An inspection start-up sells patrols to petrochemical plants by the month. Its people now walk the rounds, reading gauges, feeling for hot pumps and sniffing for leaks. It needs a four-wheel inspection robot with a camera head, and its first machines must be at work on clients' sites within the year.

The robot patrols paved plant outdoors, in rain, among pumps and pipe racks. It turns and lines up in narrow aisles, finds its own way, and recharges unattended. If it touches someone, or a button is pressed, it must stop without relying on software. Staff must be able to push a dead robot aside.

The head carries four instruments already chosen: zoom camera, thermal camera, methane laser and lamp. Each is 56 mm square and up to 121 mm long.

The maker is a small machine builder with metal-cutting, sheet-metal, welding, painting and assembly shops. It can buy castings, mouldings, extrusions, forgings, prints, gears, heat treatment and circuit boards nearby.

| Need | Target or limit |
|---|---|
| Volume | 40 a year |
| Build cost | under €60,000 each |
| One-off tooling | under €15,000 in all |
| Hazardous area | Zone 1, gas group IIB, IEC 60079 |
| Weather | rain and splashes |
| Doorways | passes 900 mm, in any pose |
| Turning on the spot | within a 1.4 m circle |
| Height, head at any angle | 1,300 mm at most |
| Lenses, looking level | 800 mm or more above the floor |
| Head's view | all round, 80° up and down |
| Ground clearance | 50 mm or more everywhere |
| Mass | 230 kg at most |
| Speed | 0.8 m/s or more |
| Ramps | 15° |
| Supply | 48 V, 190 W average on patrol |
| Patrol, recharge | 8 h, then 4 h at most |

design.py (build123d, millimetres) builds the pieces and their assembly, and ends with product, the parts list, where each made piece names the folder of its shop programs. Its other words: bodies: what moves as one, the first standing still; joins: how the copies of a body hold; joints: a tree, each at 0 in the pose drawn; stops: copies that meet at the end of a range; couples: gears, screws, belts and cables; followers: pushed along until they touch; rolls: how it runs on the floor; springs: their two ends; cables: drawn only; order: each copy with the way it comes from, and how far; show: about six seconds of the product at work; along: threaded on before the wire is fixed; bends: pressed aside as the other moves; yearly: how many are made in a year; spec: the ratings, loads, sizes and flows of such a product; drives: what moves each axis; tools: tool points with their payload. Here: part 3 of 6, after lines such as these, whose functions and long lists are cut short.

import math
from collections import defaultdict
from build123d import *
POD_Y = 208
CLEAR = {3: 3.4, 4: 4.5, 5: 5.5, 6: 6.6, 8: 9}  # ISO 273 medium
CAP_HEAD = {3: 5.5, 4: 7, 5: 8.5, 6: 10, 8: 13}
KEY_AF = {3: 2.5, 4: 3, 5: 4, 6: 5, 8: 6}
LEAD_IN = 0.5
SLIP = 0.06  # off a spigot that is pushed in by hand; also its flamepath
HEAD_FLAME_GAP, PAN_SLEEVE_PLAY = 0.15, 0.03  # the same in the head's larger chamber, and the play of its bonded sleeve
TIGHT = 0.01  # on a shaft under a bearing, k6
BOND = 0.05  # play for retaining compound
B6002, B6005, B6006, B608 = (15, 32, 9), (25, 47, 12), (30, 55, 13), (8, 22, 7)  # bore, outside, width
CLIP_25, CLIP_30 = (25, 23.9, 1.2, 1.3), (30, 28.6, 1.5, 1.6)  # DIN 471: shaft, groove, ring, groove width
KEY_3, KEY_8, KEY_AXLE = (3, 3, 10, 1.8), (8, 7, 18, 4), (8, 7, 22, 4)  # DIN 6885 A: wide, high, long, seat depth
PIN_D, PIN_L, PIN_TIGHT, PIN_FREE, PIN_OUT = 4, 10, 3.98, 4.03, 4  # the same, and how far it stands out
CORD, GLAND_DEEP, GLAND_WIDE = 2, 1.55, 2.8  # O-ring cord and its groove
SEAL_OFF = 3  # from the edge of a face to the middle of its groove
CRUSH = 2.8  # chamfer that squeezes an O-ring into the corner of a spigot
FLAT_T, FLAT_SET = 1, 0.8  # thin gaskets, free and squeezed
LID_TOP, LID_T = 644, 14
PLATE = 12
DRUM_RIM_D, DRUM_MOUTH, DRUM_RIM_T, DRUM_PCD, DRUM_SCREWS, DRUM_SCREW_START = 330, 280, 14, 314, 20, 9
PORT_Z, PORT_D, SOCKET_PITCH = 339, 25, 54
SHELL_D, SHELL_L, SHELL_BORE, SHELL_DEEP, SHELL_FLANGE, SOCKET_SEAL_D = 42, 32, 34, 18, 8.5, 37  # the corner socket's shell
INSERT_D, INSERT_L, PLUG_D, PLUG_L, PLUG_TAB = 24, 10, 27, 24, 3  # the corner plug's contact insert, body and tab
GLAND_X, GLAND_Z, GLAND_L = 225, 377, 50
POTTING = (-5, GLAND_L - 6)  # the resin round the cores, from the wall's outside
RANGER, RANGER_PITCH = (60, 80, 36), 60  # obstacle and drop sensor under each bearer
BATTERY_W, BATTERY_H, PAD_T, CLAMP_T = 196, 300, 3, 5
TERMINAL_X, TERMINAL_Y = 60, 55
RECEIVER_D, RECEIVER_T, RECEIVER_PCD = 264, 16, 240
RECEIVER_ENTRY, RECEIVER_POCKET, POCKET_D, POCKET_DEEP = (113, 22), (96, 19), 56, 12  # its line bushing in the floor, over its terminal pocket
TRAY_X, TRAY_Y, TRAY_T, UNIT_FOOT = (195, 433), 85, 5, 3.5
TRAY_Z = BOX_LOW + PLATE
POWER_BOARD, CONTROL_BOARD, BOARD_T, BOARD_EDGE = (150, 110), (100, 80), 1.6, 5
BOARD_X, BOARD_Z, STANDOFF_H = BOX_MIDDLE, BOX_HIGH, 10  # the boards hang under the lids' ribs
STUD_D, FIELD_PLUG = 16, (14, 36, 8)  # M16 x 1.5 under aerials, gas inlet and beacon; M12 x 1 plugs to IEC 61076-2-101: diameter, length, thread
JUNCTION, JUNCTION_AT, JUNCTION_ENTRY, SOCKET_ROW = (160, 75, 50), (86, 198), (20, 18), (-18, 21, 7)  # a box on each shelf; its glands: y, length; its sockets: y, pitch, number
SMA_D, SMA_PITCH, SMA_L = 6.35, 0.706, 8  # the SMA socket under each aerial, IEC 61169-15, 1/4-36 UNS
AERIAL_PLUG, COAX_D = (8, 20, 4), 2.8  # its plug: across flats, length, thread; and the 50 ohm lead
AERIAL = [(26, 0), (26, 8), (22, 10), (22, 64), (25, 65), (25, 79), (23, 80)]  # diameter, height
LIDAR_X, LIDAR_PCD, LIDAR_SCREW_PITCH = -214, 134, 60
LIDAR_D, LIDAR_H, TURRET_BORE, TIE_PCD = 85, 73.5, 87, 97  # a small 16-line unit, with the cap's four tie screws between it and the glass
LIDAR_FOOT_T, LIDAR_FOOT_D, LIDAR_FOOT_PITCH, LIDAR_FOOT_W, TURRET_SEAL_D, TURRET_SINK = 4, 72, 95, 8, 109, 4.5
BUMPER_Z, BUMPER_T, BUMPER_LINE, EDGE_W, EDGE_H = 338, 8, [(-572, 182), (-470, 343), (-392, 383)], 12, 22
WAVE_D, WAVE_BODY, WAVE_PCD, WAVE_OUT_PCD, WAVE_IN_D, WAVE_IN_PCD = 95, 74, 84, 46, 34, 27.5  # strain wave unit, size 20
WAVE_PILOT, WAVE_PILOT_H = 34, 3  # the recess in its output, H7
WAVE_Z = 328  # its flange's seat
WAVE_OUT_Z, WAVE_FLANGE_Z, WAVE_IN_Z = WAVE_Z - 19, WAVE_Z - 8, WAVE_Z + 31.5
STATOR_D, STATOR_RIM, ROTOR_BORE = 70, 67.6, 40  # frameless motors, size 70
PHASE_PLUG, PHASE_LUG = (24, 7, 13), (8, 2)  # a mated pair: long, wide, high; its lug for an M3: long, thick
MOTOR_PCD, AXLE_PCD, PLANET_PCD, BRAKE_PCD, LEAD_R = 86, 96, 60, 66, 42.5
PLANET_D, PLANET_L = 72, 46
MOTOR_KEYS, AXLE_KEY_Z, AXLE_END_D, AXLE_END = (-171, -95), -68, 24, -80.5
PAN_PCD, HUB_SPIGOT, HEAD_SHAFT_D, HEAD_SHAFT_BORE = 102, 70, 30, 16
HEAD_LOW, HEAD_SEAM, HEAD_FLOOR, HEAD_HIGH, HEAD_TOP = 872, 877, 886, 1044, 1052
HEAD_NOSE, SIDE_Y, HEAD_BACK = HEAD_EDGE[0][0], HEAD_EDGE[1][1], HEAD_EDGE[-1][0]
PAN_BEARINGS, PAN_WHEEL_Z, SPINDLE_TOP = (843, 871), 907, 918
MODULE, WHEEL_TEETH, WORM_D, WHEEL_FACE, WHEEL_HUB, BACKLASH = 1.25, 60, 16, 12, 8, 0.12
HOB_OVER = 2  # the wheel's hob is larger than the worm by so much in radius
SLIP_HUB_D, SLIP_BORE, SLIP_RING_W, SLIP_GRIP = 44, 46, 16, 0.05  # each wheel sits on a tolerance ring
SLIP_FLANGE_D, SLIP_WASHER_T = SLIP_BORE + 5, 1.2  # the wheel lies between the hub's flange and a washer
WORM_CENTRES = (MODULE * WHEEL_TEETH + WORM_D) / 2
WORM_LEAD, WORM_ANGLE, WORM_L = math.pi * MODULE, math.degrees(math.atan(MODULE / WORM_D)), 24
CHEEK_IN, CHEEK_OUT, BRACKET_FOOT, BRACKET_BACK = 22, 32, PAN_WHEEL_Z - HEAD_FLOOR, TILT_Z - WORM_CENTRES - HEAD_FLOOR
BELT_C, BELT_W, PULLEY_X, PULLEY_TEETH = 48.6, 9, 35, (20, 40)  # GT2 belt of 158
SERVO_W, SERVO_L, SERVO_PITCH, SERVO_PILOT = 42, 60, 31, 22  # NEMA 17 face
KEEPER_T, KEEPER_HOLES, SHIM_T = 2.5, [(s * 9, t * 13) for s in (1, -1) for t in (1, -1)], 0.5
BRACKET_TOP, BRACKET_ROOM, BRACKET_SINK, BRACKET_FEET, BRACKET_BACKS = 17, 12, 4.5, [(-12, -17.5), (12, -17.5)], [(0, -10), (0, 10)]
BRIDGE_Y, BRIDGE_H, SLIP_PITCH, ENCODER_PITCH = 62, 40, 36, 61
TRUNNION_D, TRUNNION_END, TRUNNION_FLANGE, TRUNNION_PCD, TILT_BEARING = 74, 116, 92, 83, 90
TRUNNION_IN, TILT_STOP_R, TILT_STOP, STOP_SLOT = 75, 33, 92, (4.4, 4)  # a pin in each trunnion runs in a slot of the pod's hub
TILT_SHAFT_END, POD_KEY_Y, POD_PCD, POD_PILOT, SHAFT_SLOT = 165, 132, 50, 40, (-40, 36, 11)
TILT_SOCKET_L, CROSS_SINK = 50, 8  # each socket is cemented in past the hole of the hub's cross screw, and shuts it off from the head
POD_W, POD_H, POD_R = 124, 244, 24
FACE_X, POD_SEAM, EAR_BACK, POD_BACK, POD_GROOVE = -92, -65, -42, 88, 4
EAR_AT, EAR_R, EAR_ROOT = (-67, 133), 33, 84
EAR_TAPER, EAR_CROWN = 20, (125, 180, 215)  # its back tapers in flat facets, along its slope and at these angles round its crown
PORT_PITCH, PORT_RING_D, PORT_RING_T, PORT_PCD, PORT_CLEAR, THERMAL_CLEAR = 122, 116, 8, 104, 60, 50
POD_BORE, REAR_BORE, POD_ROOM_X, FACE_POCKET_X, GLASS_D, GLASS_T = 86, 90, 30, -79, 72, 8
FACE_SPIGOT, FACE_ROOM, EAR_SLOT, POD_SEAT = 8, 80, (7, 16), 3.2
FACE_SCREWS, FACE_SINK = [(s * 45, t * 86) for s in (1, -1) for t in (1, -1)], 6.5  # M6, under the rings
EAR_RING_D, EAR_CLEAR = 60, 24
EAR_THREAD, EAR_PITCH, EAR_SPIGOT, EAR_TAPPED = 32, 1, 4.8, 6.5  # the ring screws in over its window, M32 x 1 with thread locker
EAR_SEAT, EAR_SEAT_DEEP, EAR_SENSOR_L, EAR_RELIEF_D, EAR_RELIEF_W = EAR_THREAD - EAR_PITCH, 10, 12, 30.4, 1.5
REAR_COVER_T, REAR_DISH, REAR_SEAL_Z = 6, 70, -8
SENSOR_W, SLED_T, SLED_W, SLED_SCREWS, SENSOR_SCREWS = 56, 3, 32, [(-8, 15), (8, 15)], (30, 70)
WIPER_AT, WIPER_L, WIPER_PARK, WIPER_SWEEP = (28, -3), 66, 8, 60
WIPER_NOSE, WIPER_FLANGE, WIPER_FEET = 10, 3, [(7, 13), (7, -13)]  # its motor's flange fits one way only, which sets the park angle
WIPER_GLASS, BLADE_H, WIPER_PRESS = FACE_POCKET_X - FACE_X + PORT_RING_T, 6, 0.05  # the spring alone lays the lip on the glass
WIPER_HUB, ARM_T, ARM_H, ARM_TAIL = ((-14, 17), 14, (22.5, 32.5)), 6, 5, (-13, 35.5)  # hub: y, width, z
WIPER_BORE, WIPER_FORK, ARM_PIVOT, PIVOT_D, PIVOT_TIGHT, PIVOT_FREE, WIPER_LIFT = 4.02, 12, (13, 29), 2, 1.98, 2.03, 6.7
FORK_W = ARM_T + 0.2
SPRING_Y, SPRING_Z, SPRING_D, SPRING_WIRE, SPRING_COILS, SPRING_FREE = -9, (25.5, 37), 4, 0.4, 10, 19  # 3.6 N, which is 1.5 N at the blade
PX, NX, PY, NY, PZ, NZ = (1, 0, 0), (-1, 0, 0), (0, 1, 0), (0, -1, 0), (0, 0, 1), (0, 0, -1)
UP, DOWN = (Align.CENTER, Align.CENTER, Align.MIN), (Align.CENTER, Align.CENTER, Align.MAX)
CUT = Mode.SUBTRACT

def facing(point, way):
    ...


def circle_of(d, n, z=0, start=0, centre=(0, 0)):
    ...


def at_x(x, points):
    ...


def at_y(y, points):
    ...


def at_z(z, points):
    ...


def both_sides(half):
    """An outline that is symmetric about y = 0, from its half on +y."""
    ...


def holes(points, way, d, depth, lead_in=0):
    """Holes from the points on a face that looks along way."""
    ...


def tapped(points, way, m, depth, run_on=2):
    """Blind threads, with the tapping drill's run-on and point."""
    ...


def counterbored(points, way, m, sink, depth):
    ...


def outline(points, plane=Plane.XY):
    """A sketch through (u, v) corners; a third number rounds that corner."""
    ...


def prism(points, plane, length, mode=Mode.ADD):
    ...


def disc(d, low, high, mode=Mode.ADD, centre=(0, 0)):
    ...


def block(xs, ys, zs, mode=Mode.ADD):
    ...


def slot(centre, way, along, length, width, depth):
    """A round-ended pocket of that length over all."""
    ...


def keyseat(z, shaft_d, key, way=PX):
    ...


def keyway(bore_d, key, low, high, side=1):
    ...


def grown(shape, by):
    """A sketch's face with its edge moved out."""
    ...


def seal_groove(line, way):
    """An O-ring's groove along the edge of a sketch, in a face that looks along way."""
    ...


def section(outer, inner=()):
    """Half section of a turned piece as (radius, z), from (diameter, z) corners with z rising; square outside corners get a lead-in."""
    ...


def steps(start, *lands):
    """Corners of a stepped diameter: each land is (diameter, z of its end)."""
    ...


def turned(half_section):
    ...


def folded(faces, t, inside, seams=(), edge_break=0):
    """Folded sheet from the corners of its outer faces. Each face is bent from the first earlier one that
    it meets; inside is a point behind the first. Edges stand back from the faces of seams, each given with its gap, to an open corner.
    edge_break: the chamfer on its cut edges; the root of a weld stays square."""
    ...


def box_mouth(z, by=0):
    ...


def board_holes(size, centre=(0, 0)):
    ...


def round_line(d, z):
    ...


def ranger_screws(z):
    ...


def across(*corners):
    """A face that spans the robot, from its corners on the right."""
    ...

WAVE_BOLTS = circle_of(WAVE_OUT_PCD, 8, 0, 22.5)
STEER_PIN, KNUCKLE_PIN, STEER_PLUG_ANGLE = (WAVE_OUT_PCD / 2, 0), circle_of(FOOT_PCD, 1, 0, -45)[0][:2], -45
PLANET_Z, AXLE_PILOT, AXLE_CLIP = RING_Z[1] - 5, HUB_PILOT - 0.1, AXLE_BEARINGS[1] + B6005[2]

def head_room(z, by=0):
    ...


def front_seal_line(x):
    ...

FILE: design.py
def make_slip_ring_bridge():
    with BuildPart() as bridge:
        prism(both_sides([(-22, BRIDGE_Y + 7, 5), (-6, BRIDGE_Y + 7, 5), (18, 22, 8)]), Plane.XY, 3)
        holes([(0, 0, 3)], PZ, 23, 3)
        holes([(-14, s * BRIDGE_Y, 3) for s in (1, -1)], PZ, CLEAR[4], 3)
        holes(circle_of(SLIP_PITCH, 2, 3, 90), PZ, 3, 3)
    return bridge.part


# ================================================================ worm drive, the same for pan and tilt
WORM_TIP, WORM_ROOT = WORM_D + 2 * MODULE, WORM_D - 2.5 * MODULE
WORM_BEARINGS = (3 - CHEEK_OUT, CHEEK_OUT - B608[2])
WORM = section(steps(WORM_BEARINGS[0] - 1, (B608[0] + TIGHT / 2, WORM_BEARINGS[0] + B608[2]), (11.5, -WORM_L / 2), (WORM_TIP, WORM_L / 2), (11.5, WORM_BEARINGS[1]),
                     (B608[0] + TIGHT / 2, CHEEK_OUT + 1), (B608[0] - 0.03, PULLEY_X + 19)))
WORM_TIP_GAP = WORM_LEAD / 2 + 2 * MODULE * math.tan(math.radians(20))
WORM_ROOT_GAP = WORM_LEAD / 2 - 2.5 * MODULE * math.tan(math.radians(20))
WHEEL_CLIPS = (-WHEEL_FACE / 2 - WHEEL_HUB, WHEEL_FACE / 2)
SLIP_HUB = section(steps(WHEEL_CLIPS[0], (SLIP_FLANGE_D, WHEEL_CLIPS[0] + 2), (SLIP_HUB_D, WHEEL_CLIPS[1])), steps(WHEEL_CLIPS[0], (HEAD_SHAFT_D, WHEEL_CLIPS[1])))
WORM_WHEEL = section(steps(WHEEL_CLIPS[0] + 2, (SLIP_BORE + 8, -WHEEL_FACE / 2), (MODULE * (WHEEL_TEETH + 2), WHEEL_FACE / 2)), steps(WHEEL_CLIPS[0] + 2, (SLIP_BORE, WHEEL_FACE / 2)))
SERVO_HOLES = [(s * SERVO_PITCH / 2, BELT_C + t * SERVO_PITCH / 2) for s in (1, -1) for t in (1, -1)]


def make_worm():
    """Single start, right hand; at a lead angle under 5 degrees it locks itself. It runs in a clinging polyglycol gear grease."""
    first, over = -4 * WORM_LEAD, 0.3 * math.tan(math.radians(20))
    gap = [(WORM_ROOT / 2, first - WORM_ROOT_GAP / 2), (WORM_TIP / 2 + 0.3, first - WORM_TIP_GAP / 2 - over), (WORM_TIP / 2 + 0.3, first + WORM_TIP_GAP / 2 + over), (WORM_ROOT / 2, first + WORM_ROOT_GAP / 2)]
    groove = Solid.sweep(outline(gap, Plane.XZ).face(), Edge.make_helix(WORM_LEAD, WORM_LEAD, WORM_D / 2, (0, 0, first)), is_frenet=True)
    with BuildPart() as worm:
        turned(WORM)
        for k in range(8):
            add(Pos(0, 0, k * WORM_LEAD) * groove, mode=CUT, clean=False)
        block((0.5 - B608[0] / 2, -6), (-5, 5), (PULLEY_X, PULLEY_X + 8), CUT)  # flat for the pulley's set screw
    return worm.part


def make_worm_wheel():
    """Throated: each gap curves round the worm, so that the flanks bear along a line, at 150 MPa under the rated torque."""
    pressure, pitch_r = math.radians(20), MODULE * WHEEL_TEETH / 2
    base_r, root_r, tip_r = pitch_r * math.cos(pressure), pitch_r - 1.25 * MODULE, pitch_r + MODULE + 0.3
    involute = lambda a: math.tan(a) - a
    half_gap = lambda r: (WORM_LEAD / 2 + BACKLASH) / 2 / pitch_r - involute(pressure) + involute(math.acos(base_r / r))
    with BuildSketch() as gap:
        with BuildLine():
            one, other = [[(r * math.cos(half_gap(r)), s * r * math.sin(half_gap(r))) for r in (root_r, pitch_r, tip_r)] for s in (1, -1)]
            ThreePointArc(*one)
            ThreePointArc(*other)
            Line(one[0], other[0])
            Line(one[2], other[2])
        make_face()
    hob = Axis((WORM_CENTRES + HOB_OVER, 0, 0), PY)
    tooth_gap = Solid.revolve(gap.sketch.face().rotate(hob, -60), 120, hob).rotate(Axis.X, -WORM_ANGLE)
    with BuildPart() as wheel:
        turned(WORM_WHEEL)
        with PolarLocations(0, WHEEL_TEETH):
            add(tooth_gap, mode=CUT, clean=False)
    return wheel.part


def make_slip_hub():
    """Keyed to the shaft. The wheel slips on it at 30 N m, which is 800 N at the teeth, if the head overruns the worm or is pushed."""
    with BuildPart() as hub:
        turned(SLIP_HUB)
        keyway(HEAD_SHAFT_D, KEY_8, *WHEEL_CLIPS)
    return hub.part


def make_slip_washer():
    """Under the circlip. It keeps a slipping wheel on its hub."""
    with BuildPart() as washer:
        disc(SLIP_FLANGE_D, 0, SLIP_WASHER_T)
        disc(HEAD_SHAFT_D + 0.2, 0, SLIP_WASHER_T, CUT)
    return washer.part


def make_worm_bracket():
    """The worm lies along x. It stands on its foot for pan, and on its back for tilt, and is screwed down from inside the head."""
    top, wide = BELT_C + SERVO_W / 2, SERVO_W / 2
    with BuildPart() as bracket:
        prism([(-BRACKET_BACK, -BRACKET_FOOT), (13, -BRACKET_FOOT), (13, BRACKET_TOP + 3, 6), (wide, BRACKET_TOP + 11, 6), (wide, top, 3), (-BRACKET_BACK, top, 3)], Plane.YZ.offset(-CHEEK_OUT), 2 * CHEEK_OUT)
        block((-CHEEK_OUT, CHEEK_IN), (-30, 30), (BRACKET_TOP, top), CUT)
        prism([(-CHEEK_IN, -BRACKET_ROOM, 5.5), (CHEEK_IN, -BRACKET_ROOM, 5.5), (CHEEK_IN, 14), (-CHEEK_IN, 14)], Plane.XY.offset(-BRACKET_FOOT), BRACKET_FOOT + BRACKET_TOP, CUT)
        holes([(CHEEK_OUT, 0, 0)], PX, B608[1], CHEEK_OUT - WORM_BEARINGS[0] + SHIM_T, LEAD_IN)
        holes([(-CHEEK_OUT, 0, 0)], NX, 17, 3)
        holes([(CHEEK_OUT, 0, BELT_C)], PX, SERVO_PILOT + 2, CHEEK_OUT - CHEEK_IN)
        for y, z in SERVO_HOLES:  # slotted to tighten the belt
            slot((CHEEK_OUT, y, z), PX, PZ, CLEAR[3] + 1.6, CLEAR[3], CHEEK_OUT - CHEEK_IN)
        tapped(at_x(CHEEK_OUT, KEEPER_HOLES), PX, 3, 7.5)
        holes(at_z(-BRACKET_FOOT, BRACKET_FEET), NZ, CLEAR[5], BRACKET_FOOT + BRACKET_TOP)
        counterbored(at_y(-BRACKET_ROOM, BRACKET_BACKS), PY, 5, BRACKET_SINK, BRACKET_BACK - BRACKET_ROOM)
    return bracket.part


def make_bearing_keeper():
    with BuildPart() as keeper:
        prism(both_sides([(-13.5, 17.5, 4), (13.5, 17.5, 4)]), Plane.YZ, KEEPER_T)
        holes([(KEEPER_T, 0, 0)], PX, 17, KEEPER_T)
        holes(at_x(KEEPER_T, KEEPER_HOLES), PX, CLEAR[3], KEEPER_T)
    return keeper.part


# ================================================================ tilt axis, drawn along z
POD_IN = POD_Y - POD_W / 2
TILT_CLIP, WASHER_CLIP, TRUNNION_SEAL_Z = TILT_BEARING + B6006[2], WHEEL_CLIPS[1] + SLIP_WASHER_T, TRUNNION_IN + 3
EASED = HEAD_SHAFT_D - 0.02  # g6, so that bearings and wheel slide on
TILT_SHAFT = section(steps(-TILT_SHAFT_END, (EASED, -TILT_CLIP - CLIP_30[3]), (CLIP_30[1], -TILT_CLIP), (EASED, WHEEL_CLIPS[0] - CLIP_30[3]),
                           (CLIP_30[1], WHEEL_CLIPS[0]), (EASED, WASHER_CLIP), (CLIP_30[1], WASHER_CLIP + CLIP_30[3]), (EASED, TILT_CLIP),
                           (CLIP_30[1], TILT_CLIP + CLIP_30[3]), (EASED, TILT_SHAFT_END)), steps(-TILT_SHAFT_END, (HEAD_SHAFT_BORE, TILT_SHAFT_END)))
TRUNNION = section(steps(TRUNNION_IN, (HUB_SPIGOT - SLIP, TRUNNION_SEAL_Z), (HUB_SPIGOT - 2 * GLAND_DEEP, TRUNNION_SEAL_Z + GLAND_WIDE), (HUB_SPIGOT - SLIP, SIDE_Y), (TRUNNION_FLANGE, SIDE_Y + 6), (TRUNNION_D, TRUNNION_END)),
                   steps(TRUNNION_IN, (EASED + HEAD_FLAME_GAP, TILT_BEARING - 1), (48, TILT_BEARING), (B6006[1], TRUNNION_END)))
POD_HUB = section(steps(TRUNNION_END + 1, (TRUNNION_D, POD_IN), (POD_PILOT - SLIP, POD_IN + POD_SEAT - 0.2)), steps(TRUNNION_END + 1, (HEAD_SHAFT_D, POD_IN + POD_SEAT - 0.2)))
WHEEL_KEY_Z = -WHEEL_HUB / 2


def make_tilt_shaft():
    """Its +y is up. The cables enter by the slot and leave at both ends."""
    with BuildPart() as shaft:
        turned(TILT_SHAFT)
        for z in (-POD_KEY_Y, WHEEL_KEY_Z, POD_KEY_Y):
            keyseat(z, HEAD_SHAFT_D, KEY_8)
        slot((0, HEAD_SHAFT_D / 2, -SHAFT_SLOT[0]), PY, PZ, *SHAFT_SLOT[1:], HEAD_SHAFT_D / 2 - 4)
        holes([(0, HEAD_SHAFT_D / 2, s * POD_KEY_Y) for s in (1, -1)], PY, 6, 10)
    return shaft.part


def make_trunnion():
    with BuildPart() as trunnion:
        turned(TRUNNION)
        holes(circle_of(TRUNNION_PCD, 4, SIDE_Y + 6, 45), PZ, CLEAR[4], 6)
        tapped(circle_of(ENCODER_PITCH, 2, TRUNNION_IN, 90), NZ, 3, 7.5)
        holes([(-TILT_STOP_R, 0, TRUNNION_END)], PZ, PIN_TIGHT, PIN_L - PIN_OUT + 1)
    return trunnion.part


def stop_arc(z=0):
    """The way of the tilt stop's pin, as the pod's hub sees it."""
    return Edge.make_circle(TILT_STOP_R, Plane.XY.offset(z), 180 - TILT_STOP, 180 + TILT_STOP)


def make_pod_hub():
    """The cross hole runs right through, so that it serves on both sides."""
    with BuildPart() as hub:
        turned(POD_HUB)
        counterbored(circle_of(POD_PCD, 4, TRUNNION_END + 1, 45), NZ, 5, 14, POD_IN - TRUNNION_END - 1)
        for s in (1, -1):
            counterbored([(0, s * TRUNNION_D / 2, POD_KEY_Y)], (0, s, 0), 6, CROSS_SINK, TRUNNION_D / 2 - 10)
        keyway(HEAD_SHAFT_D, KEY_8, TRUNNION_END, POD_IN + POD_SEAT)
        with BuildSketch(Plane.XY.offset(TRUNNION_END + 1)):
            SlotArc(stop_arc(), STOP_SLOT[0])
        extrude(amount=STOP_SLOT[1], mode=CUT)
    return hub.part


# ================================================================ pods: the right one is drawn
PORTS = [(0, s * PORT_PITCH / 2) for s in (1, -1)]


def port_screws(x):
    return [(x, y + u, z + v) for y, z in PORTS for u, v, _ in circle_of(PORT_PCD, 6)]


POD_CORNER = Vector(POD_W / 2 - POD_R, POD_H / 2 - POD_R)
EAR_REACH = Vector(EAR_AT) - POD_CORNER
EAR_SLOPE = math.degrees(math.atan2(EAR_REACH.Y, EAR_REACH.X) - math.asin((EAR_R - POD_R) / EAR_REACH.length)) - 90  # the way that its sloping top looks


def ear_facet(angle, side):
    """A plane that touches the rim of the ear's back, at 45 degrees to the pod's top or inner side."""
    out = Vector(PY).rotate(Axis.X, angle)
    lean = math.sqrt(0.5) / out.dot(Vector(side))
    return Plane(Vector(EAR_BACK, *EAR_AT) + out * EAR_R, x_dir=out.cross(Vector(PX)), z_dir=out * lean + Vector(PX) * math.sqrt(1 - lean ** 2))


EAR_FACETS = {PZ: [ear_facet(angle, PZ) for angle in (EAR_SLOPE, EAR_CROWN[0])], NY: [ear_facet(angle, NY) for angle in EAR_CROWN[1:]]}


def pod_outline(x, ear=True):
    corner, root = POD_CORNER, Vector(-POD_W / 2, EAR_ROOT)
    over, drop = Vector(PX).rotate(Axis.Z, EAR_SLOPE), root - Vector(EAR_AT)
    under = drop.normalized().rotate(Axis.Z, -math.degrees(math.acos(EAR_R / drop.length)))
    with BuildSketch(Plane.YZ.offset(x)) as shape:
        RectangleRounded(POD_W, POD_H, POD_R)
        if ear:
            with Locations(EAR_AT):
                Circle(EAR_R)
            Polygon(corner, corner + over * POD_R, Vector(EAR_AT) + over * EAR_R, Vector(EAR_AT) + under * EAR_R, root, align=None)
            fillet(shape.vertices().sort_by_distance(root)[0], 16)
    return shape.sketch


def pod_slot(x, d):
    with BuildSketch(Plane.YZ.offset(x)) as shape:
        SlotCenterToCenter(PORT_PITCH, d, rotation=90)
    return shape.sketch


def pod_seal_line(x):
    return grown(pod_outline(x), -POD_GROOVE - SEAL_OFF)


def make_right_pod():
    """The face plate's spigot and the flange inside the O-ring are its flamepath."""
    wall = (POD_W - POD_BORE) / 2
    with BuildPart() as pod:
        extrude(pod_outline(POD_SEAM), amount=EAR_BACK + EAR_TAPER - POD_SEAM)
        chamfer(pod.faces().sort_by(Axis.X)[0].edges(), POD_GROOVE)
        with BuildPart(mode=CUT):
            with Locations(*EAR_FACETS[PZ], *EAR_FACETS[NY]):
                Box(POD_H, POD_H, EAR_R, align=UP)
            block((POD_SEAM, POD_BACK), (-POD_W / 2, POD_W / 2), (-POD_H / 2, POD_H / 2), CUT)
        extrude(pod_outline(EAR_BACK, ear=False), amount=POD_BACK - EAR_BACK)
        chamfer(pod.faces().sort_by(Axis.X)[-1].edges(), 1.5)
        extrude(pod_slot(POD_SEAM, POD_BORE), amount=POD_ROOM_X - POD_SEAM, mode=CUT)
        holes(at_x(POD_BACK, PORTS), PX, REAR_BORE, POD_BACK - POD_ROOM_X, LEAD_IN)
        seal_groove(pod_seal_line(POD_SEAM), NX)
        tapped(at_x(POD_SEAM, FACE_SCREWS), NX, 6, 16.5)
        tapped(port_screws(POD_BACK), PX, 3, 9)
        holes([(0, -POD_W / 2, 0)], NY, POD_PILOT, POD_SEAT, LEAD_IN)
        holes([(0, -POD_W / 2, 0)], NY, HEAD_SHAFT_D + 2 * GLAND_DEEP, POD_SEAT + GLAND_WIDE)  # the hub's pilot shuts the O-ring in
        holes([(0, -POD_W / 2, 0)], NY, HEAD_SHAFT_D + 0.1, wall)
        tapped([(u, -POD_W / 2, v) for u, v, _ in circle_of(POD_PCD, 4, 0, 45)], NY, 5, 11.5)
    return pod.part


def make_left_pod():
    with BuildPart() as pod:
        add(make_right_pod())
        mirror(about=Plane.XZ, mode=Mode.REPLACE)
    return pod.part


def make_right_face_plate():
    run = Vector(0, -EAR_AT[0], PORT_PITCH / 2 - EAR_AT[1])
    with BuildPart() as plate:
        extrude(pod_outline(FACE_X), amount=POD_SEAM - FACE_X)
        chamfer(plate.faces().sort_by(Axis.X)[-1].edges(), POD_GROOVE)
        chamfer(plate.faces().sort_by(Axis.X)[0].edges(), 1.5)
        extrude(pod_slot(POD_SEAM, POD_BORE - 2 * SLIP), amount=FACE_SPIGOT)
        extrude(pod_slot(FACE_POCKET_X, FACE_ROOM), amount=POD_SEAM + FACE_SPIGOT - FACE_POCKET_X, mode=CUT)
        holes(at_x(FACE_X, PORTS), NX, GLASS_D + 0.4, GLASS_T + FLAT_SET)
        holes(at_x(FACE_X, PORTS), NX, PORT_CLEAR + 2, FACE_POCKET_X - FACE_X)
        holes(at_x(FACE_X, [EAR_AT]), NX, EAR_THREAD, EAR_TAPPED)
        holes(at_x(FACE_X, [EAR_AT]), NX, EAR_SEAT, EAR_SEAT_DEEP)
        holes(at_x(FACE_X, [EAR_AT]), NX, 20.2, POD_SEAM - FACE_X)
        slot(Vector(POD_SEAM + FACE_SPIGOT, *EAR_AT) + run * 0.35, PX, run, run.length * 0.7, *EAR_SLOT)  # for the ear's lead
        counterbored(at_x(FACE_X, FACE_SCREWS), NX, 6, FACE_SINK, POD_SEAM - FACE_X)
        tapped(port_screws(FACE_X), NX, 3, 7)
        tapped([(FACE_POCKET_X, y, s * z) for y, z in SLED_SCREWS for s in (1, -1)], PX, 4, 7)
    return plate.part


def make_left_face_plate():
    with BuildPart() as plate:
        add(make_right_face_plate())
        holes(at_x(FACE_X, [WIPER_AT]), NX, WIPER_NOSE, FACE_POCKET_X - FACE_X)  # H7: the flamepath round the wiper motor's nose
        tapped([(FACE_POCKET_X, WIPER_AT[0] + u, WIPER_AT[1] + v) for u, v in WIPER_FEET], PX, 3, 6.5)
        mirror(about=Plane.XZ, mode=Mode.REPLACE)
    return plate.part


def port_ring(clear):
    return section([(PORT_RING_D, 0), (PORT_RING_D, PORT_RING_T - 1.5), (PORT_RING_D - 3, PORT_RING_T)], steps(0, (clear, PORT_RING_T)))


WINDOW_RING, THERMAL_RING = port_ring(PORT_CLEAR), port_ring(THERMAL_CLEAR)
EAR_RING = section(steps(-EAR_SPIGOT, (EAR_THREAD, -EAR_RELIEF_W), (EAR_RELIEF_D, 0), (EAR_RING_D, PORT_RING_T - 1.5)) + [(EAR_RING_D - 3, PORT_RING_T)],
                   steps(-EAR_SPIGOT, (EAR_CLEAR, PORT_RING_T)))
REAR_COVER = section(steps(-10, (REAR_BORE - SLIP, REAR_SEAL_Z), (REAR_BORE - 2 * GLAND_DEEP, REAR_SEAL_Z + GLAND_WIDE), (REAR_BORE - SLIP, 0), (PORT_RING_D - 5, 1.5), (PORT_RING_D, REAR_COVER_T - 2)) + [(PORT_RING_D - 4, REAR_COVER_T)],
                     steps(-10, (REAR_BORE - 10, -2), (0, REAR_COVER_T - 3)) + [(REAR_DISH - 6, REAR_COVER_T - 3), (REAR_DISH, REAR_COVER_T)])  # the rebate under its rim takes a lever


def make_window_gasket():
    """Cushions the cemented glass against its ring, which seats on the face plate."""
    with BuildPart() as gasket:
        disc(GLASS_D - 0.5, 0, FLAT_T)
        disc(PORT_CLEAR + 1, 0, FLAT_T, CUT)
    return gasket.part


def make_window_ring():
    with BuildPart() as ring:
        turned(WINDOW_RING)
        counterbored(circle_of(PORT_PCD, 6, PORT_RING_T), PZ, 3, 3.5, PORT_RING_T)
    return ring.part


def make_thermal_ring():
    with BuildPart() as ring:
        turned(THERMAL_RING)
        counterbored(circle_of(PORT_PCD, 6, PORT_RING_T), PZ, 3, 3.5, PORT_RING_T)
    return ring.part


def make_ear_ring():
    with BuildPart() as ring:
        turned(EAR_RING)
    return ring.part


def make_rear_cover():
    with BuildPart() as lid:
        turned(REAR_COVER)
        counterbored(circle_of(PORT_PCD, 6, REAR_COVER_T), PZ, 3, 3.2, REAR_COVER_T)
    return lid.part


SLED_Z = PORT_PITCH / 2 - SENSOR_W / 2


def make_camera_sled():
    """The upper one is drawn: its foot lies on the face plate's back, at x = 0."""
    y, length = SLED_W / 2, 90
    with BuildPart() as sled:
        add(folded([across((0, y, SLED_Z), (length, y, SLED_Z)), across((0, y, 6), (0, y, SLED_Z))], SLED_T, (20, 0, 0)))
        holes(at_x(SLED_T, SLED_SCREWS), PX, CLEAR[4], SLED_T)
        holes([(x, 0, SLED_Z) for x in SENSOR_SCREWS], PZ, CLEAR[4], SLED_T)
    return sled.part


def make_wiper_hub():
    """Set on the motor's shaft; the arm is hinged in its fork."""
    (back, front), width, (low, high) = WIPER_HUB
    with BuildPart() as hub:
        prism([(s * width / 2, y, 2) for s, y in ((1, back), (1, front), (-1, front), (-1, back))], Plane.XY.offset(low), high - low)
        slot((0, front, high), PZ, PY, 2 * WIPER_FORK, FORK_W, high - low)
        holes([(0, 0, high)], PZ, WIPER_BORE, high - low)
        holes([(0, SPRING_Y, high)], PZ, SPRING_D + 0.3, high - SPRING_Z[0])
        holes([(width / 2, *ARM_PIVOT)], PX, PIVOT_TIGHT, width)
        holes([(-width / 2, 0, (low + high) / 2)], NX, 3, width / 2 - 1)
    return hub.part


def make_wiper_arm():
    """A lever: the spring lifts its tail, which lays the blade on the glass."""
    (tail, under), heel, foot = ARM_TAIL, ARM_PIVOT[0] - 4, WIPER_GLASS + BLADE_H
    with BuildPart() as arm:
        prism([(heel, foot - 2, 2), (18, foot - 2), (22, foot), (WIPER_L + 6, foot), (WIPER_L + 6, foot + ARM_H, 3), (24, foot + ARM_H, 6), (16, under + 4.5, 4), (tail, under + 4.5, 2), (tail, under), (heel, under, 1)],
              Plane.YZ.offset(-ARM_T / 2), ARM_T)
        holes([(ARM_T / 2, *ARM_PIVOT)], PX, PIVOT_FREE, ARM_T)
        holes([(0, SPRING_Y, under)], NZ, SPRING_D + 0.3, SPRING_Z[1] - under)
        holes([(0, WIPER_L, foot + ARM_H)], PZ, CLEAR[3], ARM_H)
    return arm.part


def make_wiper_spring():
    with BuildPart() as spring:
        disc(SPRING_D, 0, SPRING_Z[1] - SPRING_Z[0])
        disc(SPRING_D - 2 * SPRING_WIRE, 0, SPRING_Z[1] - SPRING_Z[0], CUT)
    return spring.part


# ================================================================ boards
def bare_board(size):
    with BuildSketch() as shape:
        Rectangle(*size)
        with Locations(*board_holes(size)):
            Circle(1.6, mode=CUT)
    extrude(shape.sketch, amount=BOARD_T)


def make_power_board():
    with BuildPart() as board:
        bare_board(POWER_BOARD)
    return board.part


def make_control_board():
    with BuildPart() as board:
        bare_board(CONTROL_BOARD)
    return board.part


# ================================================================ bought: fasteners, bearings, seals
def hexagon(flats, low, high, mode=Mode.ADD):
    with BuildSketch(Plane.XY.offset(low)) as shape:
        RegularPolygon(flats / 2, 6, major_radius=False)
    extrude(shape.sketch, amount=high - low, mode=mode)


def make_cap_screw(m, length):
    r = CAP_HEAD[m] / 2
    with BuildPart() as screw:
        turned([(0, -length), (m / 2, -length), (m / 2, 0), (r, 0), (r, 0.9 * m), (r - 0.1 * m, m), (0, m)])
        hexagon(KEY_AF[m], 0.45 * m, m, CUT)
    return screw.part


def make_button_screw(m, length):
    r, h = 0.95 * m, 0.55 * m
    with BuildPart() as screw:
        turned([(0, -length), (m / 2, -length), (m / 2, 0), (r, 0), (r, 0.15 * h), (0.9 * r, 0.4 * h), (0.4 * r, h), (0, h)])
        hexagon(0.62 * m, 0.3 * h, h, CUT)
    return screw.part


def make_countersunk_screw(m, length):
    with BuildPart() as screw:
        turned([(0, -length), (m / 2, -length), (m / 2, -0.62 * m), (1.12 * m, 0), (0, 0)])
        hexagon(0.62 * m, -0.4 * m, 0, CUT)
    return screw.part


def make_set_screw(m, length):
    with BuildPart() as screw:
        turned([(0, -length), (0.38 * m, -length), (m / 2, 0.12 * m - length), (m / 2, 0), (0, 0)])
        hexagon(m / 2, -0.5 * m, 0, CUT)
    return screw.part


def make_round(d, low, high, bore=0):
    """Pins, rods, spacers, inserts, glass."""
    with BuildPart() as piece:
        disc(d, low, high)
        if bore:
            disc(bore, low, high, CUT)
    return piece.part


def make_lock_nut():
    with BuildPart() as nut:
        hexagon(13, 0, 6.8)
        disc(12.2, 6.8, 9.2)
        disc(8, 0, 9.2, CUT)
    return nut.part


def make_panel_nut():
    with BuildPart() as nut:
        hexagon(27, 0, 4)
        disc(22, 0, 4, CUT)
    return nut.part


def make_standoff(m, length):
    with BuildPart() as post:
        hexagon(CAP_HEAD[m], 0, length)
        disc(m, -6, 0)
        disc(m, length - 7, length, CUT)
    return post.part


def make_key(key):
    """Lies along z, and rises along x from its seat."""
    with BuildPart() as bar:
        with BuildSketch(Plane.YZ):
            SlotOverall(key[2], key[0], rotation=90)
        extrude(amount=key[1])
    return bar.part


def make_shaft_circlip(clip):
    shaft, groove, t, _ = clip
    with BuildPart() as ring:
        with BuildSketch():
            with Locations((0, 0.4)):
                Circle(groove / 2 + 0.1 * shaft)
            Circle(groove / 2, mode=CUT)
            Rectangle(4.2, shaft, align=(Align.CENTER, Align.MAX), mode=CUT)
        extrude(amount=t)
    return ring.part


def make_bore_circlip(clip):
    bore, groove, t, _ = clip
    with BuildPart() as ring:
        with BuildSketch():
            Circle(groove / 2)
            with Locations((0, -0.8)):
                Circle(groove / 2 - 0.08 * bore, mode=CUT)
            Rectangle(9, bore, align=(Align.CENTER, Align.MAX), mode=CUT)
        extrude(amount=t)
    return ring.part


def make_inner_ring(bearing, balls=0):
    """balls: how far the row of balls, drawn as a band, stands into the outer ring's track."""
    d, outside, width = bearing
    land = d + 0.32 * (outside - d)
    with BuildPart() as ring:
        disc(land, 0, width)
        if balls:
            disc(land + 2 * balls, width / 3, 2 * width / 3)
        disc(d, 0, width, CUT)
    return ring.part


def make_outer_ring(bearing, balls=0):
    d, outside, width = bearing
    land = d + 0.32 * (outside - d) + 0.2
    with BuildPart() as ring:
        disc(outside, 0, width)
        disc(land, 0, width, CUT)
        if balls:
            disc(land + 2 * balls, width / 3 - 0.05, 2 * width / 3 + 0.05, CUT)
    return ring.part


def make_shaft_seal(d, outside, w):
    r, h = d / 2, (outside - d) / 2
    with BuildPart() as seal:
        turned([(r + 0.22 * w, 0), (r + 0.93 * h, 0), (r + h, 0.1 * w), (r + h, w), (r + 0.76 * h, w), (r + 0.76 * h, 0.28 * w), (r + 0.33 * w, 0.28 * w),
                (r + 0.33 * w, 0.95 * w), (r + 0.23 * w, 0.95 * w), (r, 0.72 * w), (r + 0.2 * w, 0.28 * w)])
    return seal.part


O_RINGS = {"Wiper": 13, "Receiver": 59, "Lidar": TURRET_SEAL_D - CORD, "Socket": SOCKET_SEAL_D - CORD, "Conduit": 31, "Shaft": 30, "Hub": 45.5, "Spindle": 59, "Trunnion": 67, "Spigot": 69.5, "Axle": 75.5, "Column": 87, "Pod": 87, "Can": 97, "Motor": 107, "Steering": 125,
           "Head": 133, "Drum": DRUM_MOUTH + 2 * SEAL_OFF - CORD}
SEAL_LINES = {"Box": box_mouth(0, SEAL_OFF), "Housing": head_room(0, CORD / 2 - GLAND_DEEP), "Front": front_seal_line(0), "Face": pod_seal_line(0)}


def make_o_ring(bore):
    with BuildPart() as ring:
        Torus((bore + CORD) / 2, CORD / 2)
    return ring.part


def make_laid_o_ring(line):
    """As it lies in its groove, along the edge of a sketch."""
    path = line.face().outer_wire()
    with BuildPart() as ring:
        with BuildSketch(Plane(path @ 0, z_dir=path % 0)):
            Circle(CORD / 2)
        sweep(path=path)
    return ring.part


def make_grommet(hole, wall):
    """The wall lies under z = 0."""
    with BuildPart() as grommet:
        turned(section(steps(-wall - 1.5, (hole + 3, -wall), (hole, 0), (hole + 3, 1.5)), steps(-wall - 1.5, (hole - 3, 1.5))))
    return grommet.part


def make_cable_gland():
    with BuildPart() as gland:
        turned(section(steps(-10, (20, 0), (23, GLAND_L - 10), (26, GLAND_L))))
        hexagon(24, 0, 8)
        disc(15, -10, POTTING[0], CUT)
        disc(15, POTTING[1], GLAND_L, CUT)
    return gland.part


def make_breather():
    with BuildPart() as plug:
        disc(12, -8, 0)
        hexagon(16, 0, 6)
        disc(14, 6, 13)
    return plug.part


# ================================================================ bought: motors, gears, brakes, encoders
def make_stator(stack, halls=False):
    with BuildPart() as stator:
        turned([(25.5, 0), (26.8, 0), (26.8, -3.5), (28.3, -5), (31.5, -5), (33, -3.5), (33, 0), (STATOR_D / 2, 0), (STATOR_D / 2, stack), (33, stack),
                (33, stack + 3.5), (31.5, stack + 5), (28.3, stack + 5), (26.8, stack + 3.5), (26.8, stack), (25.5, stack)])
        with Locations((0, 0, stack / 2)):
            with PolarLocations(25.5, 18):
                Box(2.4, 1.2, stack, mode=CUT)
        if halls:  # three sensors beside the magnets' overhang, 120 electrical degrees apart
            with Locations((0, 0, stack)):
                with PolarLocations(26.2, 3, -72, 36):
                    Box(1.4, 3, 3, align=UP)
    return stator.part


def make_rotor(stack):
    with BuildPart() as rotor:
        disc(49.8, -2, stack + 2)
        disc(ROTOR_BORE, -2, stack + 2, CUT)
        with Locations((0, 0, stack / 2)):
            with PolarLocations(24.9, 20):
                Box(5.4, 0.5, stack + 4, mode=CUT)
    return rotor.part


def make_strain_wave_housing():
    with BuildPart() as case:
        turned(section(steps(WAVE_OUT_Z + 1, (WAVE_BODY - 0.02, WAVE_FLANGE_Z), (WAVE_D, WAVE_Z), (WAVE_BODY - 0.02, WAVE_Z + 25.5)), steps(WAVE_OUT_Z + 1, (62.9, WAVE_Z - 2), (26.9, WAVE_Z + 25.5))))
        holes(circle_of(WAVE_PCD, 12, WAVE_Z), PZ, 3.5, 8)
    return case.part


def make_strain_wave_output():
    with BuildPart() as output:
        turned(section(steps(WAVE_OUT_Z, (62, WAVE_Z - 2.3)), steps(WAVE_OUT_Z, (WAVE_PILOT, WAVE_OUT_Z + WAVE_PILOT_H), (26.9, WAVE_Z - 2.3))))
        holes(at_z(WAVE_OUT_Z, WAVE_BOLTS), NZ, 4, 6)
        holes(at_z(WAVE_OUT_Z, [STEER_PIN]), NZ, PIN_FREE, PIN_OUT + 1)
    return output.part


def make_strain_wave_input():
    with BuildPart() as shaft:
        turned(section(steps(WAVE_OUT_Z - 1, (26, WAVE_Z + 25.9), (WAVE_IN_D, WAVE_IN_Z)), steps(WAVE_OUT_Z - 1, (21, WAVE_IN_Z))))
        holes(circle_of(WAVE_IN_PCD, 6, WAVE_IN_Z), PZ, 3, 4.6)
    return shaft.part


def make_planetary_case():
    low = PLANET_Z - PLANET_L
    with BuildPart() as case:
        turned(section(steps(low, (PLANET_D, PLANET_Z), (PLANET_D - 20 - SLIP, PLANET_Z + 2.5)), steps(low, (22.4, -91.1), (30.4, -86.9), (22.4, -83), (38.4, -72.1), (44.4, -65.9), (38.4, PLANET_Z + 2.5))))
        counterbored(circle_of(PLANET_PCD, 4, low), NZ, 5, 9, PLANET_L)
    return case.part


def make_planetary_output():
    with BuildPart() as hub:
        disc(38, -82.7, PLANET_Z + 2.5)
        disc(44, -72, -66)
        disc(AXLE_END_D + 0.02, AXLE_END - 0.5, PLANET_Z + 2.5, CUT)
        for side in (1, -1):
            keyway(AXLE_END_D, KEY_AXLE, AXLE_END - 0.5, PLANET_Z + 2.5, side)
    return hub.part


def make_planetary_input():
    low = PLANET_Z - PLANET_L
    with BuildPart() as hub:
        disc(22, low, -83.2)
        disc(30, -91, -87)
        disc(10.02, low, -85, CUT)
        keyway(10, KEY_3, low, -85)
    return hub.part


BRAKE_L = 37

def make_brake_body():
    """Flange, sleeves, armature and coil, from the mounting face at z = 0."""
    with BuildPart() as brake:
        disc(76, 0, 5)
        disc(76, 10.7, BRAKE_L)
        for x, y, _ in circle_of(BRAKE_PCD, 3, 0, 270):
            disc(7, 5, 10.7, centre=(x, y))
        disc(19, 0, BRAKE_L, CUT)
        holes(circle_of(BRAKE_PCD, 3, BRAKE_L, 270), PZ, 4.3, BRAKE_L)
    return brake.part


def make_brake_disc():
    with BuildPart() as rotor:
        disc(57, 5.1, 10.6)
        disc(18, 5.1, 19)
        disc(10.02, 5, 19, CUT)
        keyway(10, KEY_3, 5, 19)
    return rotor.part


def make_encoder_reader(ring_d, screws, m, plate_d=0):
    """A round reader with a flange for its screws; the ring turns inside it."""
    with BuildPart() as reader:
        disc(ring_d + 14, 0, 6.5)
        with BuildSketch():
            Circle(plate_d / 2) if plate_d else SlotCenterToCenter(math.dist(*screws), 6.6, rotation=math.degrees(math.atan2(screws[0][1], screws[0][0])))
        extrude(amount=2)
        disc(ring_d + 0.6, 0, 6.5, CUT)
        holes(at_z(2, screws), PZ, CLEAR[m], 2)
    return reader.part


def make_servo_case():
    """NEMA 17 face at z = 0."""
    with BuildPart() as case:
        block((-SERVO_W / 2, SERVO_W / 2), (-SERVO_W / 2, SERVO_W / 2), (-SERVO_L, 0))
        chamfer(case.edges().filter_by(Axis.Z), 3)
        disc(SERVO_PILOT, 0, 2)
        disc(5.2, -SERVO_L + 12, 2, CUT)
        disc(24.4, -44, -10, CUT)
        holes(circle_of(SERVO_PITCH * math.sqrt(2), 4, 0, 45), PZ, 3, 5)
    return case.part


def make_servo_rotor():
    with BuildPart() as rotor:
        disc(5, -SERVO_L + 12.2, PULLEY_X + 19 - CHEEK_IN)
        disc(24, -43.8, -10.2)
        block((2, 3), (-3, 3), (12, 33), CUT)
    return rotor.part


def pulley_r(teeth):
    """Over the teeth of a GT2 pulley."""
    return teeth / math.pi - 0.254


def make_pulley(teeth, bore):
    r = pulley_r(teeth)
    hub = [(18, 7)] * (teeth > 20) + [(2 * r + 3.5, 8)]
    with BuildPart() as pulley:
        turned(section(steps(0, *hub, (2 * r, 18), (2 * r + 3.5, 19)), steps(0, (bore, 19))))
        with Locations((0, 0, 13)):
            with PolarLocations(r, teeth):
                Box(1.5, 1.2, 10, mode=CUT)
        holes([(10, 0, 3.5)], PX, 3, 9)
    return pulley.part


def make_belt():
    """Round the worm's pulley at the origin and the motor's at y = BELT_C; its teeth are left off"""
    with BuildPart() as belt:
        with BuildSketch():
            for extra, mode in ((0.63, Mode.ADD), (0, CUT)):
                small, large = [pulley_r(n) + extra for n in PULLEY_TEETH]
                s = (large - small) / BELT_C
                c = math.sqrt(1 - s * s)
                Circle(large, mode=mode)
                with Locations((0, BELT_C)):
                    Circle(small, mode=mode)
                Polygon((large * c, large * s), (small * c, BELT_C + small * s), (-small * c, BELT_C + small * s), (-large * c, large * s), align=None, mode=mode)
        extrude(amount=BELT_W)
    return belt.part


def wiper_feet(z):
    return [tuple(Vector(-u, v, z).rotate(Axis.Z, -WIPER_PARK)) for u, v in WIPER_FEET]


def make_wiper_motor():
    """Its flange seats at z = 0."""
    with BuildPart() as motor:
        disc(22, -62, 0)
        with BuildSketch():
            for foot in wiper_feet(0):
                SlotCenterPoint(Vector(foot) / 2, foot, 8)
        extrude(amount=-WIPER_FLANGE)
        disc(WIPER_NOSE - SLIP, 0, 22)
        seal_groove(round_line(O_RINGS["Wiper"] + CORD, 0), PZ)
        holes(wiper_feet(0), PZ, CLEAR[3], WIPER_FLANGE)
        disc(4.1, -12, 22, CUT)
        disc(12.2, -12, -6, CUT)
    return motor.part


def make_wiper_shaft():
    with BuildPart() as shaft:
        disc(4, -11.9, WIPER_HUB[2][1])
        disc(12, -11.9, -6.1)
        block((-3, -1.5), (-3, 3), (24, WIPER_HUB[2][1]), CUT)
    return shaft.part


def make_wiper_blade():
    """The lip hangs on a thin neck, and leans over as it wipes."""
    half = [(0.2, -WIPER_PRESS), (0.8, 1.5), (0.25, 1.5), (0.25, 2.4), (3, 2.4), (3, BLADE_H)]
    with BuildPart() as blade:
        prism(half + [(-x, z) for x, z in reversed(half)], Plane.XZ.offset(-30), 60)
        holes([(0, 0, BLADE_H)], PZ, 3, 3.5)
    return blade.part


def make_slip_ring_core():
    with BuildPart() as core:
        turned(section(steps(-10, (HEAD_SHAFT_BORE - BOND, 0), (20, 6), (12, 36)), steps(-10, (9, 34), (0, 36))))
    return core.part


def make_slip_ring_case():
    flange = HEAD_FLOOR + BRIDGE_H + 3 - SPINDLE_TOP
    with BuildPart() as case:
        disc(22, 6.3, 40)
        disc(44, flange, flange + 2.5)
        disc(12.3, 6, 36.3, CUT)
        holes(circle_of(SLIP_PITCH, 2, flange + 2.5, 90), PZ, CLEAR[3], 2.5)
    return case.part


# ================================================================ bought: electrics and sensors
def make_battery():
    with BuildPart() as pack:
        with BuildSketch():
            RectangleRounded(BATTERY_W, BATTERY_W, 12)
        extrude(amount=BATTERY_H)
        for s in (1, -1):
            disc(16, BATTERY_H, BATTERY_H + 12, centre=(-TERMINAL_X, s * TERMINAL_Y))  # M8 terminals
            disc(12, BATTERY_H, BATTERY_H + 12, centre=(TERMINAL_X, s * TERMINAL_Y))  # charge and data sockets
            block((s * 22, s * 82), (s * 78, s * 90), (BATTERY_H, BATTERY_H + 8))  # a handle, folded down
    return pack.part


def make_charging_receiver():
    """It lies outside the flameproof hull. The line bushing's cores plug into its terminal pocket, which an O-ring seals against the drum's floor."""
    with BuildPart() as coil:
        disc(RECEIVER_D, -RECEIVER_T, 0)
        disc(POCKET_D, -POCKET_DEEP, 0, CUT, RECEIVER_POCKET)
        seal_groove(Pos(*RECEIVER_POCKET) * round_line(O_RINGS["Receiver"] + CORD, 0), PZ)
        with Locations((RECEIVER_POCKET[0] - 16, RECEIVER_POCKET[1], -POCKET_DEEP)):
            Box(14, 16, 8, align=UP)  # its keyed socket
        counterbored(circle_of(RECEIVER_PCD, 4, -RECEIVER_T, 45), NZ, 5, 8, RECEIVER_T)
    return coil.part


def make_tray_unit(bay, width, height, fins):
    """A cased unit with a foot for two M4 screws, and its plugs on top."""
    half = bay[2] / 2
    with BuildPart() as unit:
        block((-half - 5, half + 5), (-6, 6), (0, UNIT_FOOT))
        block((6 - half, half - 6), (-width / 2, width / 2), (0, height))
        for k in range(fins):
            for s in (1, -1):
                with Locations(((k - (fins - 1) / 2) * 10, s * width / 2, height / 2)):
                    Box(5, 8, height, mode=CUT)
        for s in (1, -1):
            with Locations((s * (half - 16), 0, height)):
                Box(14, 20, 10, align=UP)
        holes([(s * half, 0, UNIT_FOOT) for s in (1, -1)], PZ, CLEAR[4], UNIT_FOOT)
    return unit.part


def junction_sockets(z):
    y, pitch, count = SOCKET_ROW
    return [((k - (count - 1) / 2) * pitch, y, z) for k in reversed(range(count))]


def make_junction_box():
    """A gland at each end takes the lead of a hull's line bushing; the devices plug in on top."""
    (long, wide, high), (y, gland) = JUNCTION, JUNCTION_ENTRY
    with BuildPart() as case:
        prism(both_sides([(s * long / 2, wide / 2, 6) for s in (1, -1)]), Plane.XY, high)
        block((-JUNCTION_AT[0] - 6, JUNCTION_AT[0] + 6), (-7, 7), (0, 3))
        holes([(s * JUNCTION_AT[0], 0, 3) for s in (1, -1)], PZ, CLEAR[5], 3)
        with Locations(*[facing((s * long / 2, y, high / 2), (s, 0, 0)) for s in (1, -1)]):
            Cylinder(10, gland, align=UP)
        with Locations(*junction_sockets(high)):
            Cylinder(6, FIELD_PLUG[2], align=UP)
    return case.part


def make_field_plug():
    d, length, screwed = FIELD_PLUG
    with BuildPart() as plug:
        turned([(6, 0), (d / 2, 0), (d / 2, length - 12), (4, length), (0, length), (0, screwed + 1), (6, screwed + 1)])
    return plug.part


def make_socket_cap():
    d, _, screwed = FIELD_PLUG
    with BuildPart() as cap:
        turned([(6, 0), (d / 2, 0), (d / 2, screwed + 4), (0, screwed + 4), (0, screwed + 1), (6, screwed + 1)])
    return cap.part


def make_phase_plug():
    """Plug and socket, mated; the socket's lug is screwed down at the origin."""
    (long, wide, high), (lug, t) = PHASE_PLUG, PHASE_LUG
    with BuildPart() as pair:
        block((-lug / 2, lug / 2), (-wide / 2, wide / 2), (0, t))
        block((lug / 2, lug / 2 + long), (-wide / 2, wide / 2), (0, high))
        holes([(0, 0, t)], PZ, CLEAR[3], t)
    return pair.part


def make_corner_plug():
    with BuildPart() as plug:
        disc(PLUG_D - BOND, 0, PLUG_L)
        disc(INSERT_D, -INSERT_L, 0)
        block((PLUG_D / 2 - 2, SHELL_BORE / 2 - 1), (-1.95, 1.95), (0, PLUG_TAB))
        block((INSERT_D / 2 - 1, INSERT_D / 2 + 1.2), (-1, 1), (-INSERT_L, 0))  # its key
    return plug.part


def make_corner_socket():
    """Screwed on from outside, with its potted tail in the box's wall: the hull stays shut when a corner is taken off."""
    floor = SHELL_L - SHELL_DEEP
    with BuildPart() as socket:
        turned(section(steps(-PLATE - 1, (PORT_D - SLIP, 0), (SHELL_D, SHELL_L))))
        with BuildSketch():
            SlotCenterToCenter(SOCKET_PITCH, 16)
            Circle(SHELL_D / 2 + 1.5)
        extrude(amount=SHELL_FLANGE)
        seal_groove(round_line(SOCKET_SEAL_D, 0), NZ)
        holes([(0, 0, SHELL_L)], PZ, SHELL_BORE, SHELL_DEEP, 1.5)
        holes([(0, 0, floor)], PZ, INSERT_D + 0.4, INSERT_L, LEAD_IN)
        block((-1.2, 1.2), (-INSERT_D / 2 - 1.5, 0), (floor - INSERT_L, floor), CUT)
        holes(circle_of(SOCKET_PITCH, 2, SHELL_FLANGE), PZ, CLEAR[4], SHELL_FLANGE)
    return socket.part


def make_round_plug(d, length, insert, tight=0):
    """Its contact insert stands out under z = 0."""
    with BuildPart() as plug:
        turned(section(steps(-insert[1], (insert[0] + tight, 0), (d, length))))
    return plug.part


def make_round_socket(d, length, insert, play=0):
    """Its mouth is at z = 0."""
    with BuildPart() as socket:
        turned(section(steps(-length, (d, 0))))
        holes([(0, 0, 0)], PZ, insert[0] + play, insert[1] + 0.5, LEAD_IN)
    return socket.part


def make_lidar():
    with BuildPart() as lidar:
        turned(section(steps(0, (LIDAR_D, LIDAR_H))))
        holes(circle_of(LIDAR_SCREW_PITCH, 2, 0, 90), NZ, 4, 8)
    return lidar.part


def make_range_sensor():
    """Hangs under z = 0 and looks along +x, ahead and down."""
    long, wide, high = RANGER
    with BuildPart() as sensor:
        prism(both_sides([(s * long / 2, wide / 2, 5) for s in (1, -1)]), Plane.XY.offset(-high), high)
        slot((long / 2, 0, 14 - high), PX, PY, 56, 20, 1)
        holes(ranger_screws(0), PZ, CLEAR[5], high)
    return sensor.part


def make_pod_switch():
    """Shares the two screws of the lower camera."""
    near, far = SENSOR_SCREWS
    with BuildPart() as unit:
        block((near - 5, far + 5), (-6, 6), (0, 3))
        block((near + 6, far - 6), (-14, 14), (0, 9))
        holes([(x, 0, 3) for x in SENSOR_SCREWS], PZ, CLEAR[4], 3)
    return unit.part


def make_stud_fitting(lands, stud, length):
    """Aerials, gas inlet and beacon: a round body on a threaded stud."""
    with BuildPart() as fitting:
        turned([(0, -length), (stud / 2, -length), (stud / 2, 0), *[(d / 2, z) for d, z in lands], (0, lands[-1][1])])
    return fitting.part


def make_aerial():
    with BuildPart() as aerial:
        add(make_stud_fitting(AERIAL, STUD_D, LID_T))
        disc(SMA_D, -LID_T - SMA_L, -LID_T)
    return aerial.part


def make_aerial_plug():
    """Its nut, and the ferrule that is crimped on the lead's screen."""
    flats, length, screwed = AERIAL_PLUG
    with BuildPart() as plug:
        hexagon(flats, 0, 2 * screwed)
        disc(COAX_D + 1.5, 0, length)
        disc(SMA_D, 0, screwed, CUT)
    return plug.part


def make_panel_button(lands, grip=0):
    """For a 22 mm panel hole; the sealed contact block lies behind. grip: the width between the flats of a knob."""
    with BuildPart() as button:
        turned([(0, -34), (11, -34), (11, 0), *[(d / 2, z) for d, z in lands], (0, lands[-1][1])])
        for s in (1, -1) if grip else ():
            block((-20, 20), (s * grip / 2, s * 20), (16, lands[-1][1]), CUT)
    return button.part


def make_contact_edge():
    line = both_sides(BUMPER_LINE[::-1])
    with BuildPart() as edge:
        with BuildLine() as path:
            Polyline(*at_z(BUMPER_Z + BUMPER_T / 2, line))
        with BuildSketch(Plane(path.line @ 0, x_dir=PZ, z_dir=path.line % 0)):
            with Locations((0, EDGE_W / 2)):
                RectangleRounded(EDGE_H, EDGE_W, 4)
        sweep(transition=Transition.RIGHT)
    return edge.part


def make_pod_sensor(lens, length):
    """Looks along -x; stands on its sled."""
    with BuildPart() as sensor:
        block((18, length), (-SENSOR_W / 2, SENSOR_W / 2), (0, SENSOR_W))
        chamfer(sensor.edges().filter_by(Axis.X), 4)
        with Locations(facing((18, 0, SENSOR_W / 2), NX)):
            Cylinder(lens / 2, 19, align=UP)
        holes([(x, 0, 0) for x in SENSOR_SCREWS], NZ, 4, 7)
    return sensor.part


def make_flush_window():
    with BuildPart() as glass:
        turned(section(steps(-GLASS_T, (GLASS_D, 0), (PORT_CLEAR - 0.4, FLAT_SET + PORT_RING_T))))
    return glass.part


# ================================================================ layout: where each copy stands, what it moves with, and when it goes in
PLACES, BODIES, JOINS, SCREWS = defaultdict(list), defaultdict(list), [], {}
SCREW_STANDARDS = {"Cap": "ISO4762", "Button": "ISO7380", "Countersunk": "ISO10642", "Set": "ISO4026"}
HERE = Location()
IN_CORNER = CRUSH * (1 - math.sqrt(0.5))  # from the flange to the middle of an O-ring in its chamfer


def tidy(vector):
    return [round(v, 4) + 0.0 for v in vector]


def turned_to(point, way, x=PX):
    return Plane(point, x_dir=x, z_dir=way).location


def up(z):
    return Pos(0, 0, z)


class Bench:
    """One station of the assembly. Places and ways are given in its frame."""

    def __init__(self, frame=HERE, body="frame", steps=None):
        self.frame, self.body, self.steps = frame, body, [] if steps is None else steps

    def at(self, frame=HERE, body=None):
        """The same station, in another frame or on another body."""
        return Bench(self.frame * frame, body or self.body, self.steps)

    def aside(self, frame=HERE, body=None):
        return Bench(self.frame * frame, body or self.body)

    def point(self, p):
        return tidy((self.frame * Pos(*p)).position)

    def way(self, v):
        return tidy(((self.frame * Pos(*v)).position - self.frame.position).normalized())

    def place(self, name, at=HERE, body=None):
        PLACES[name].append(self.frame * at)
        copy = f"{name}-{len(PLACES[name])}"
        BODIES[body or self.body].append(copy)
        return copy

    def step(self, copies, way, travel):
        self.steps.append({"put": copies, "from": self.way(way), "travel": travel} if self.steps else {"put": copies})
        return copies

    def put(self, name, at=HERE, way=PZ, travel=100, body=None, **joins):
        """joins: weld, glue, press or overmould, each with the copies that it joins this one to."""
        copy, = self.step([self.place(name, at, body)], way, travel)
        JOINS.extend([copy, other, kind] for kind, others in joins.items() for other in ([others] if isinstance(others, str) else others))
        return copy

    def unit(self, parts, at=HERE, way=PZ, travel=100):
        """The parts of one bought unit, each with its body."""
        return self.step([self.place(name, at, body) for name, body in parts.items()], way, travel)

    def bearing(self, size, at, way, travel, inner, outer):
        return self.unit({f"Bearing {size} inner ring": inner, f"Bearing {size} outer ring": outer}, at, way, travel)

    def several(self, name, points, way, travel):
        return self.step([self.place(name, facing(p, way)) for p in points], way, travel)

    def screws(self, kind, m, length, points, way, sunk_by=0):
        name = f"{kind} screw M{m}x{length}"
        SCREWS[name] = (kind, m, length)
        return self.several(name, points, way, length + sunk_by + 2)

    def fit(self, group, name, way, travel):
        self.steps.append({"group": name, "steps": group.steps})
        self.steps.append({"put": ["@" + name], "from": self.way(way), "travel": travel})

    def after_move(self, way, travel):
        """The last step comes in by two moves, and this is the outer one."""
        step = self.steps[-1]
        step["path"] = [tidy(Vector(step.pop("from")) * step.pop("travel")), tidy(Vector(self.way(way)) * travel)]

    def board(self, name, size):
        """On four standoffs, above a face at z = 0."""
        self.several("Board standoff", at_z(0, board_holes(size)), PZ, 20)
        board = self.put(name, up(STANDOFF_H), PZ, 40)
        self.screws("Cap", 3, 6, at_z(STANDOFF_H + BOARD_T, board_holes(size)), PZ)
        return board


# ---------------------------------------------------------------- hull and electrics
ENDS = {"rear": HERE, "front": Rot(0, 0, 180)}
TRAY_TOP = TRAY_Z + TRAY_T
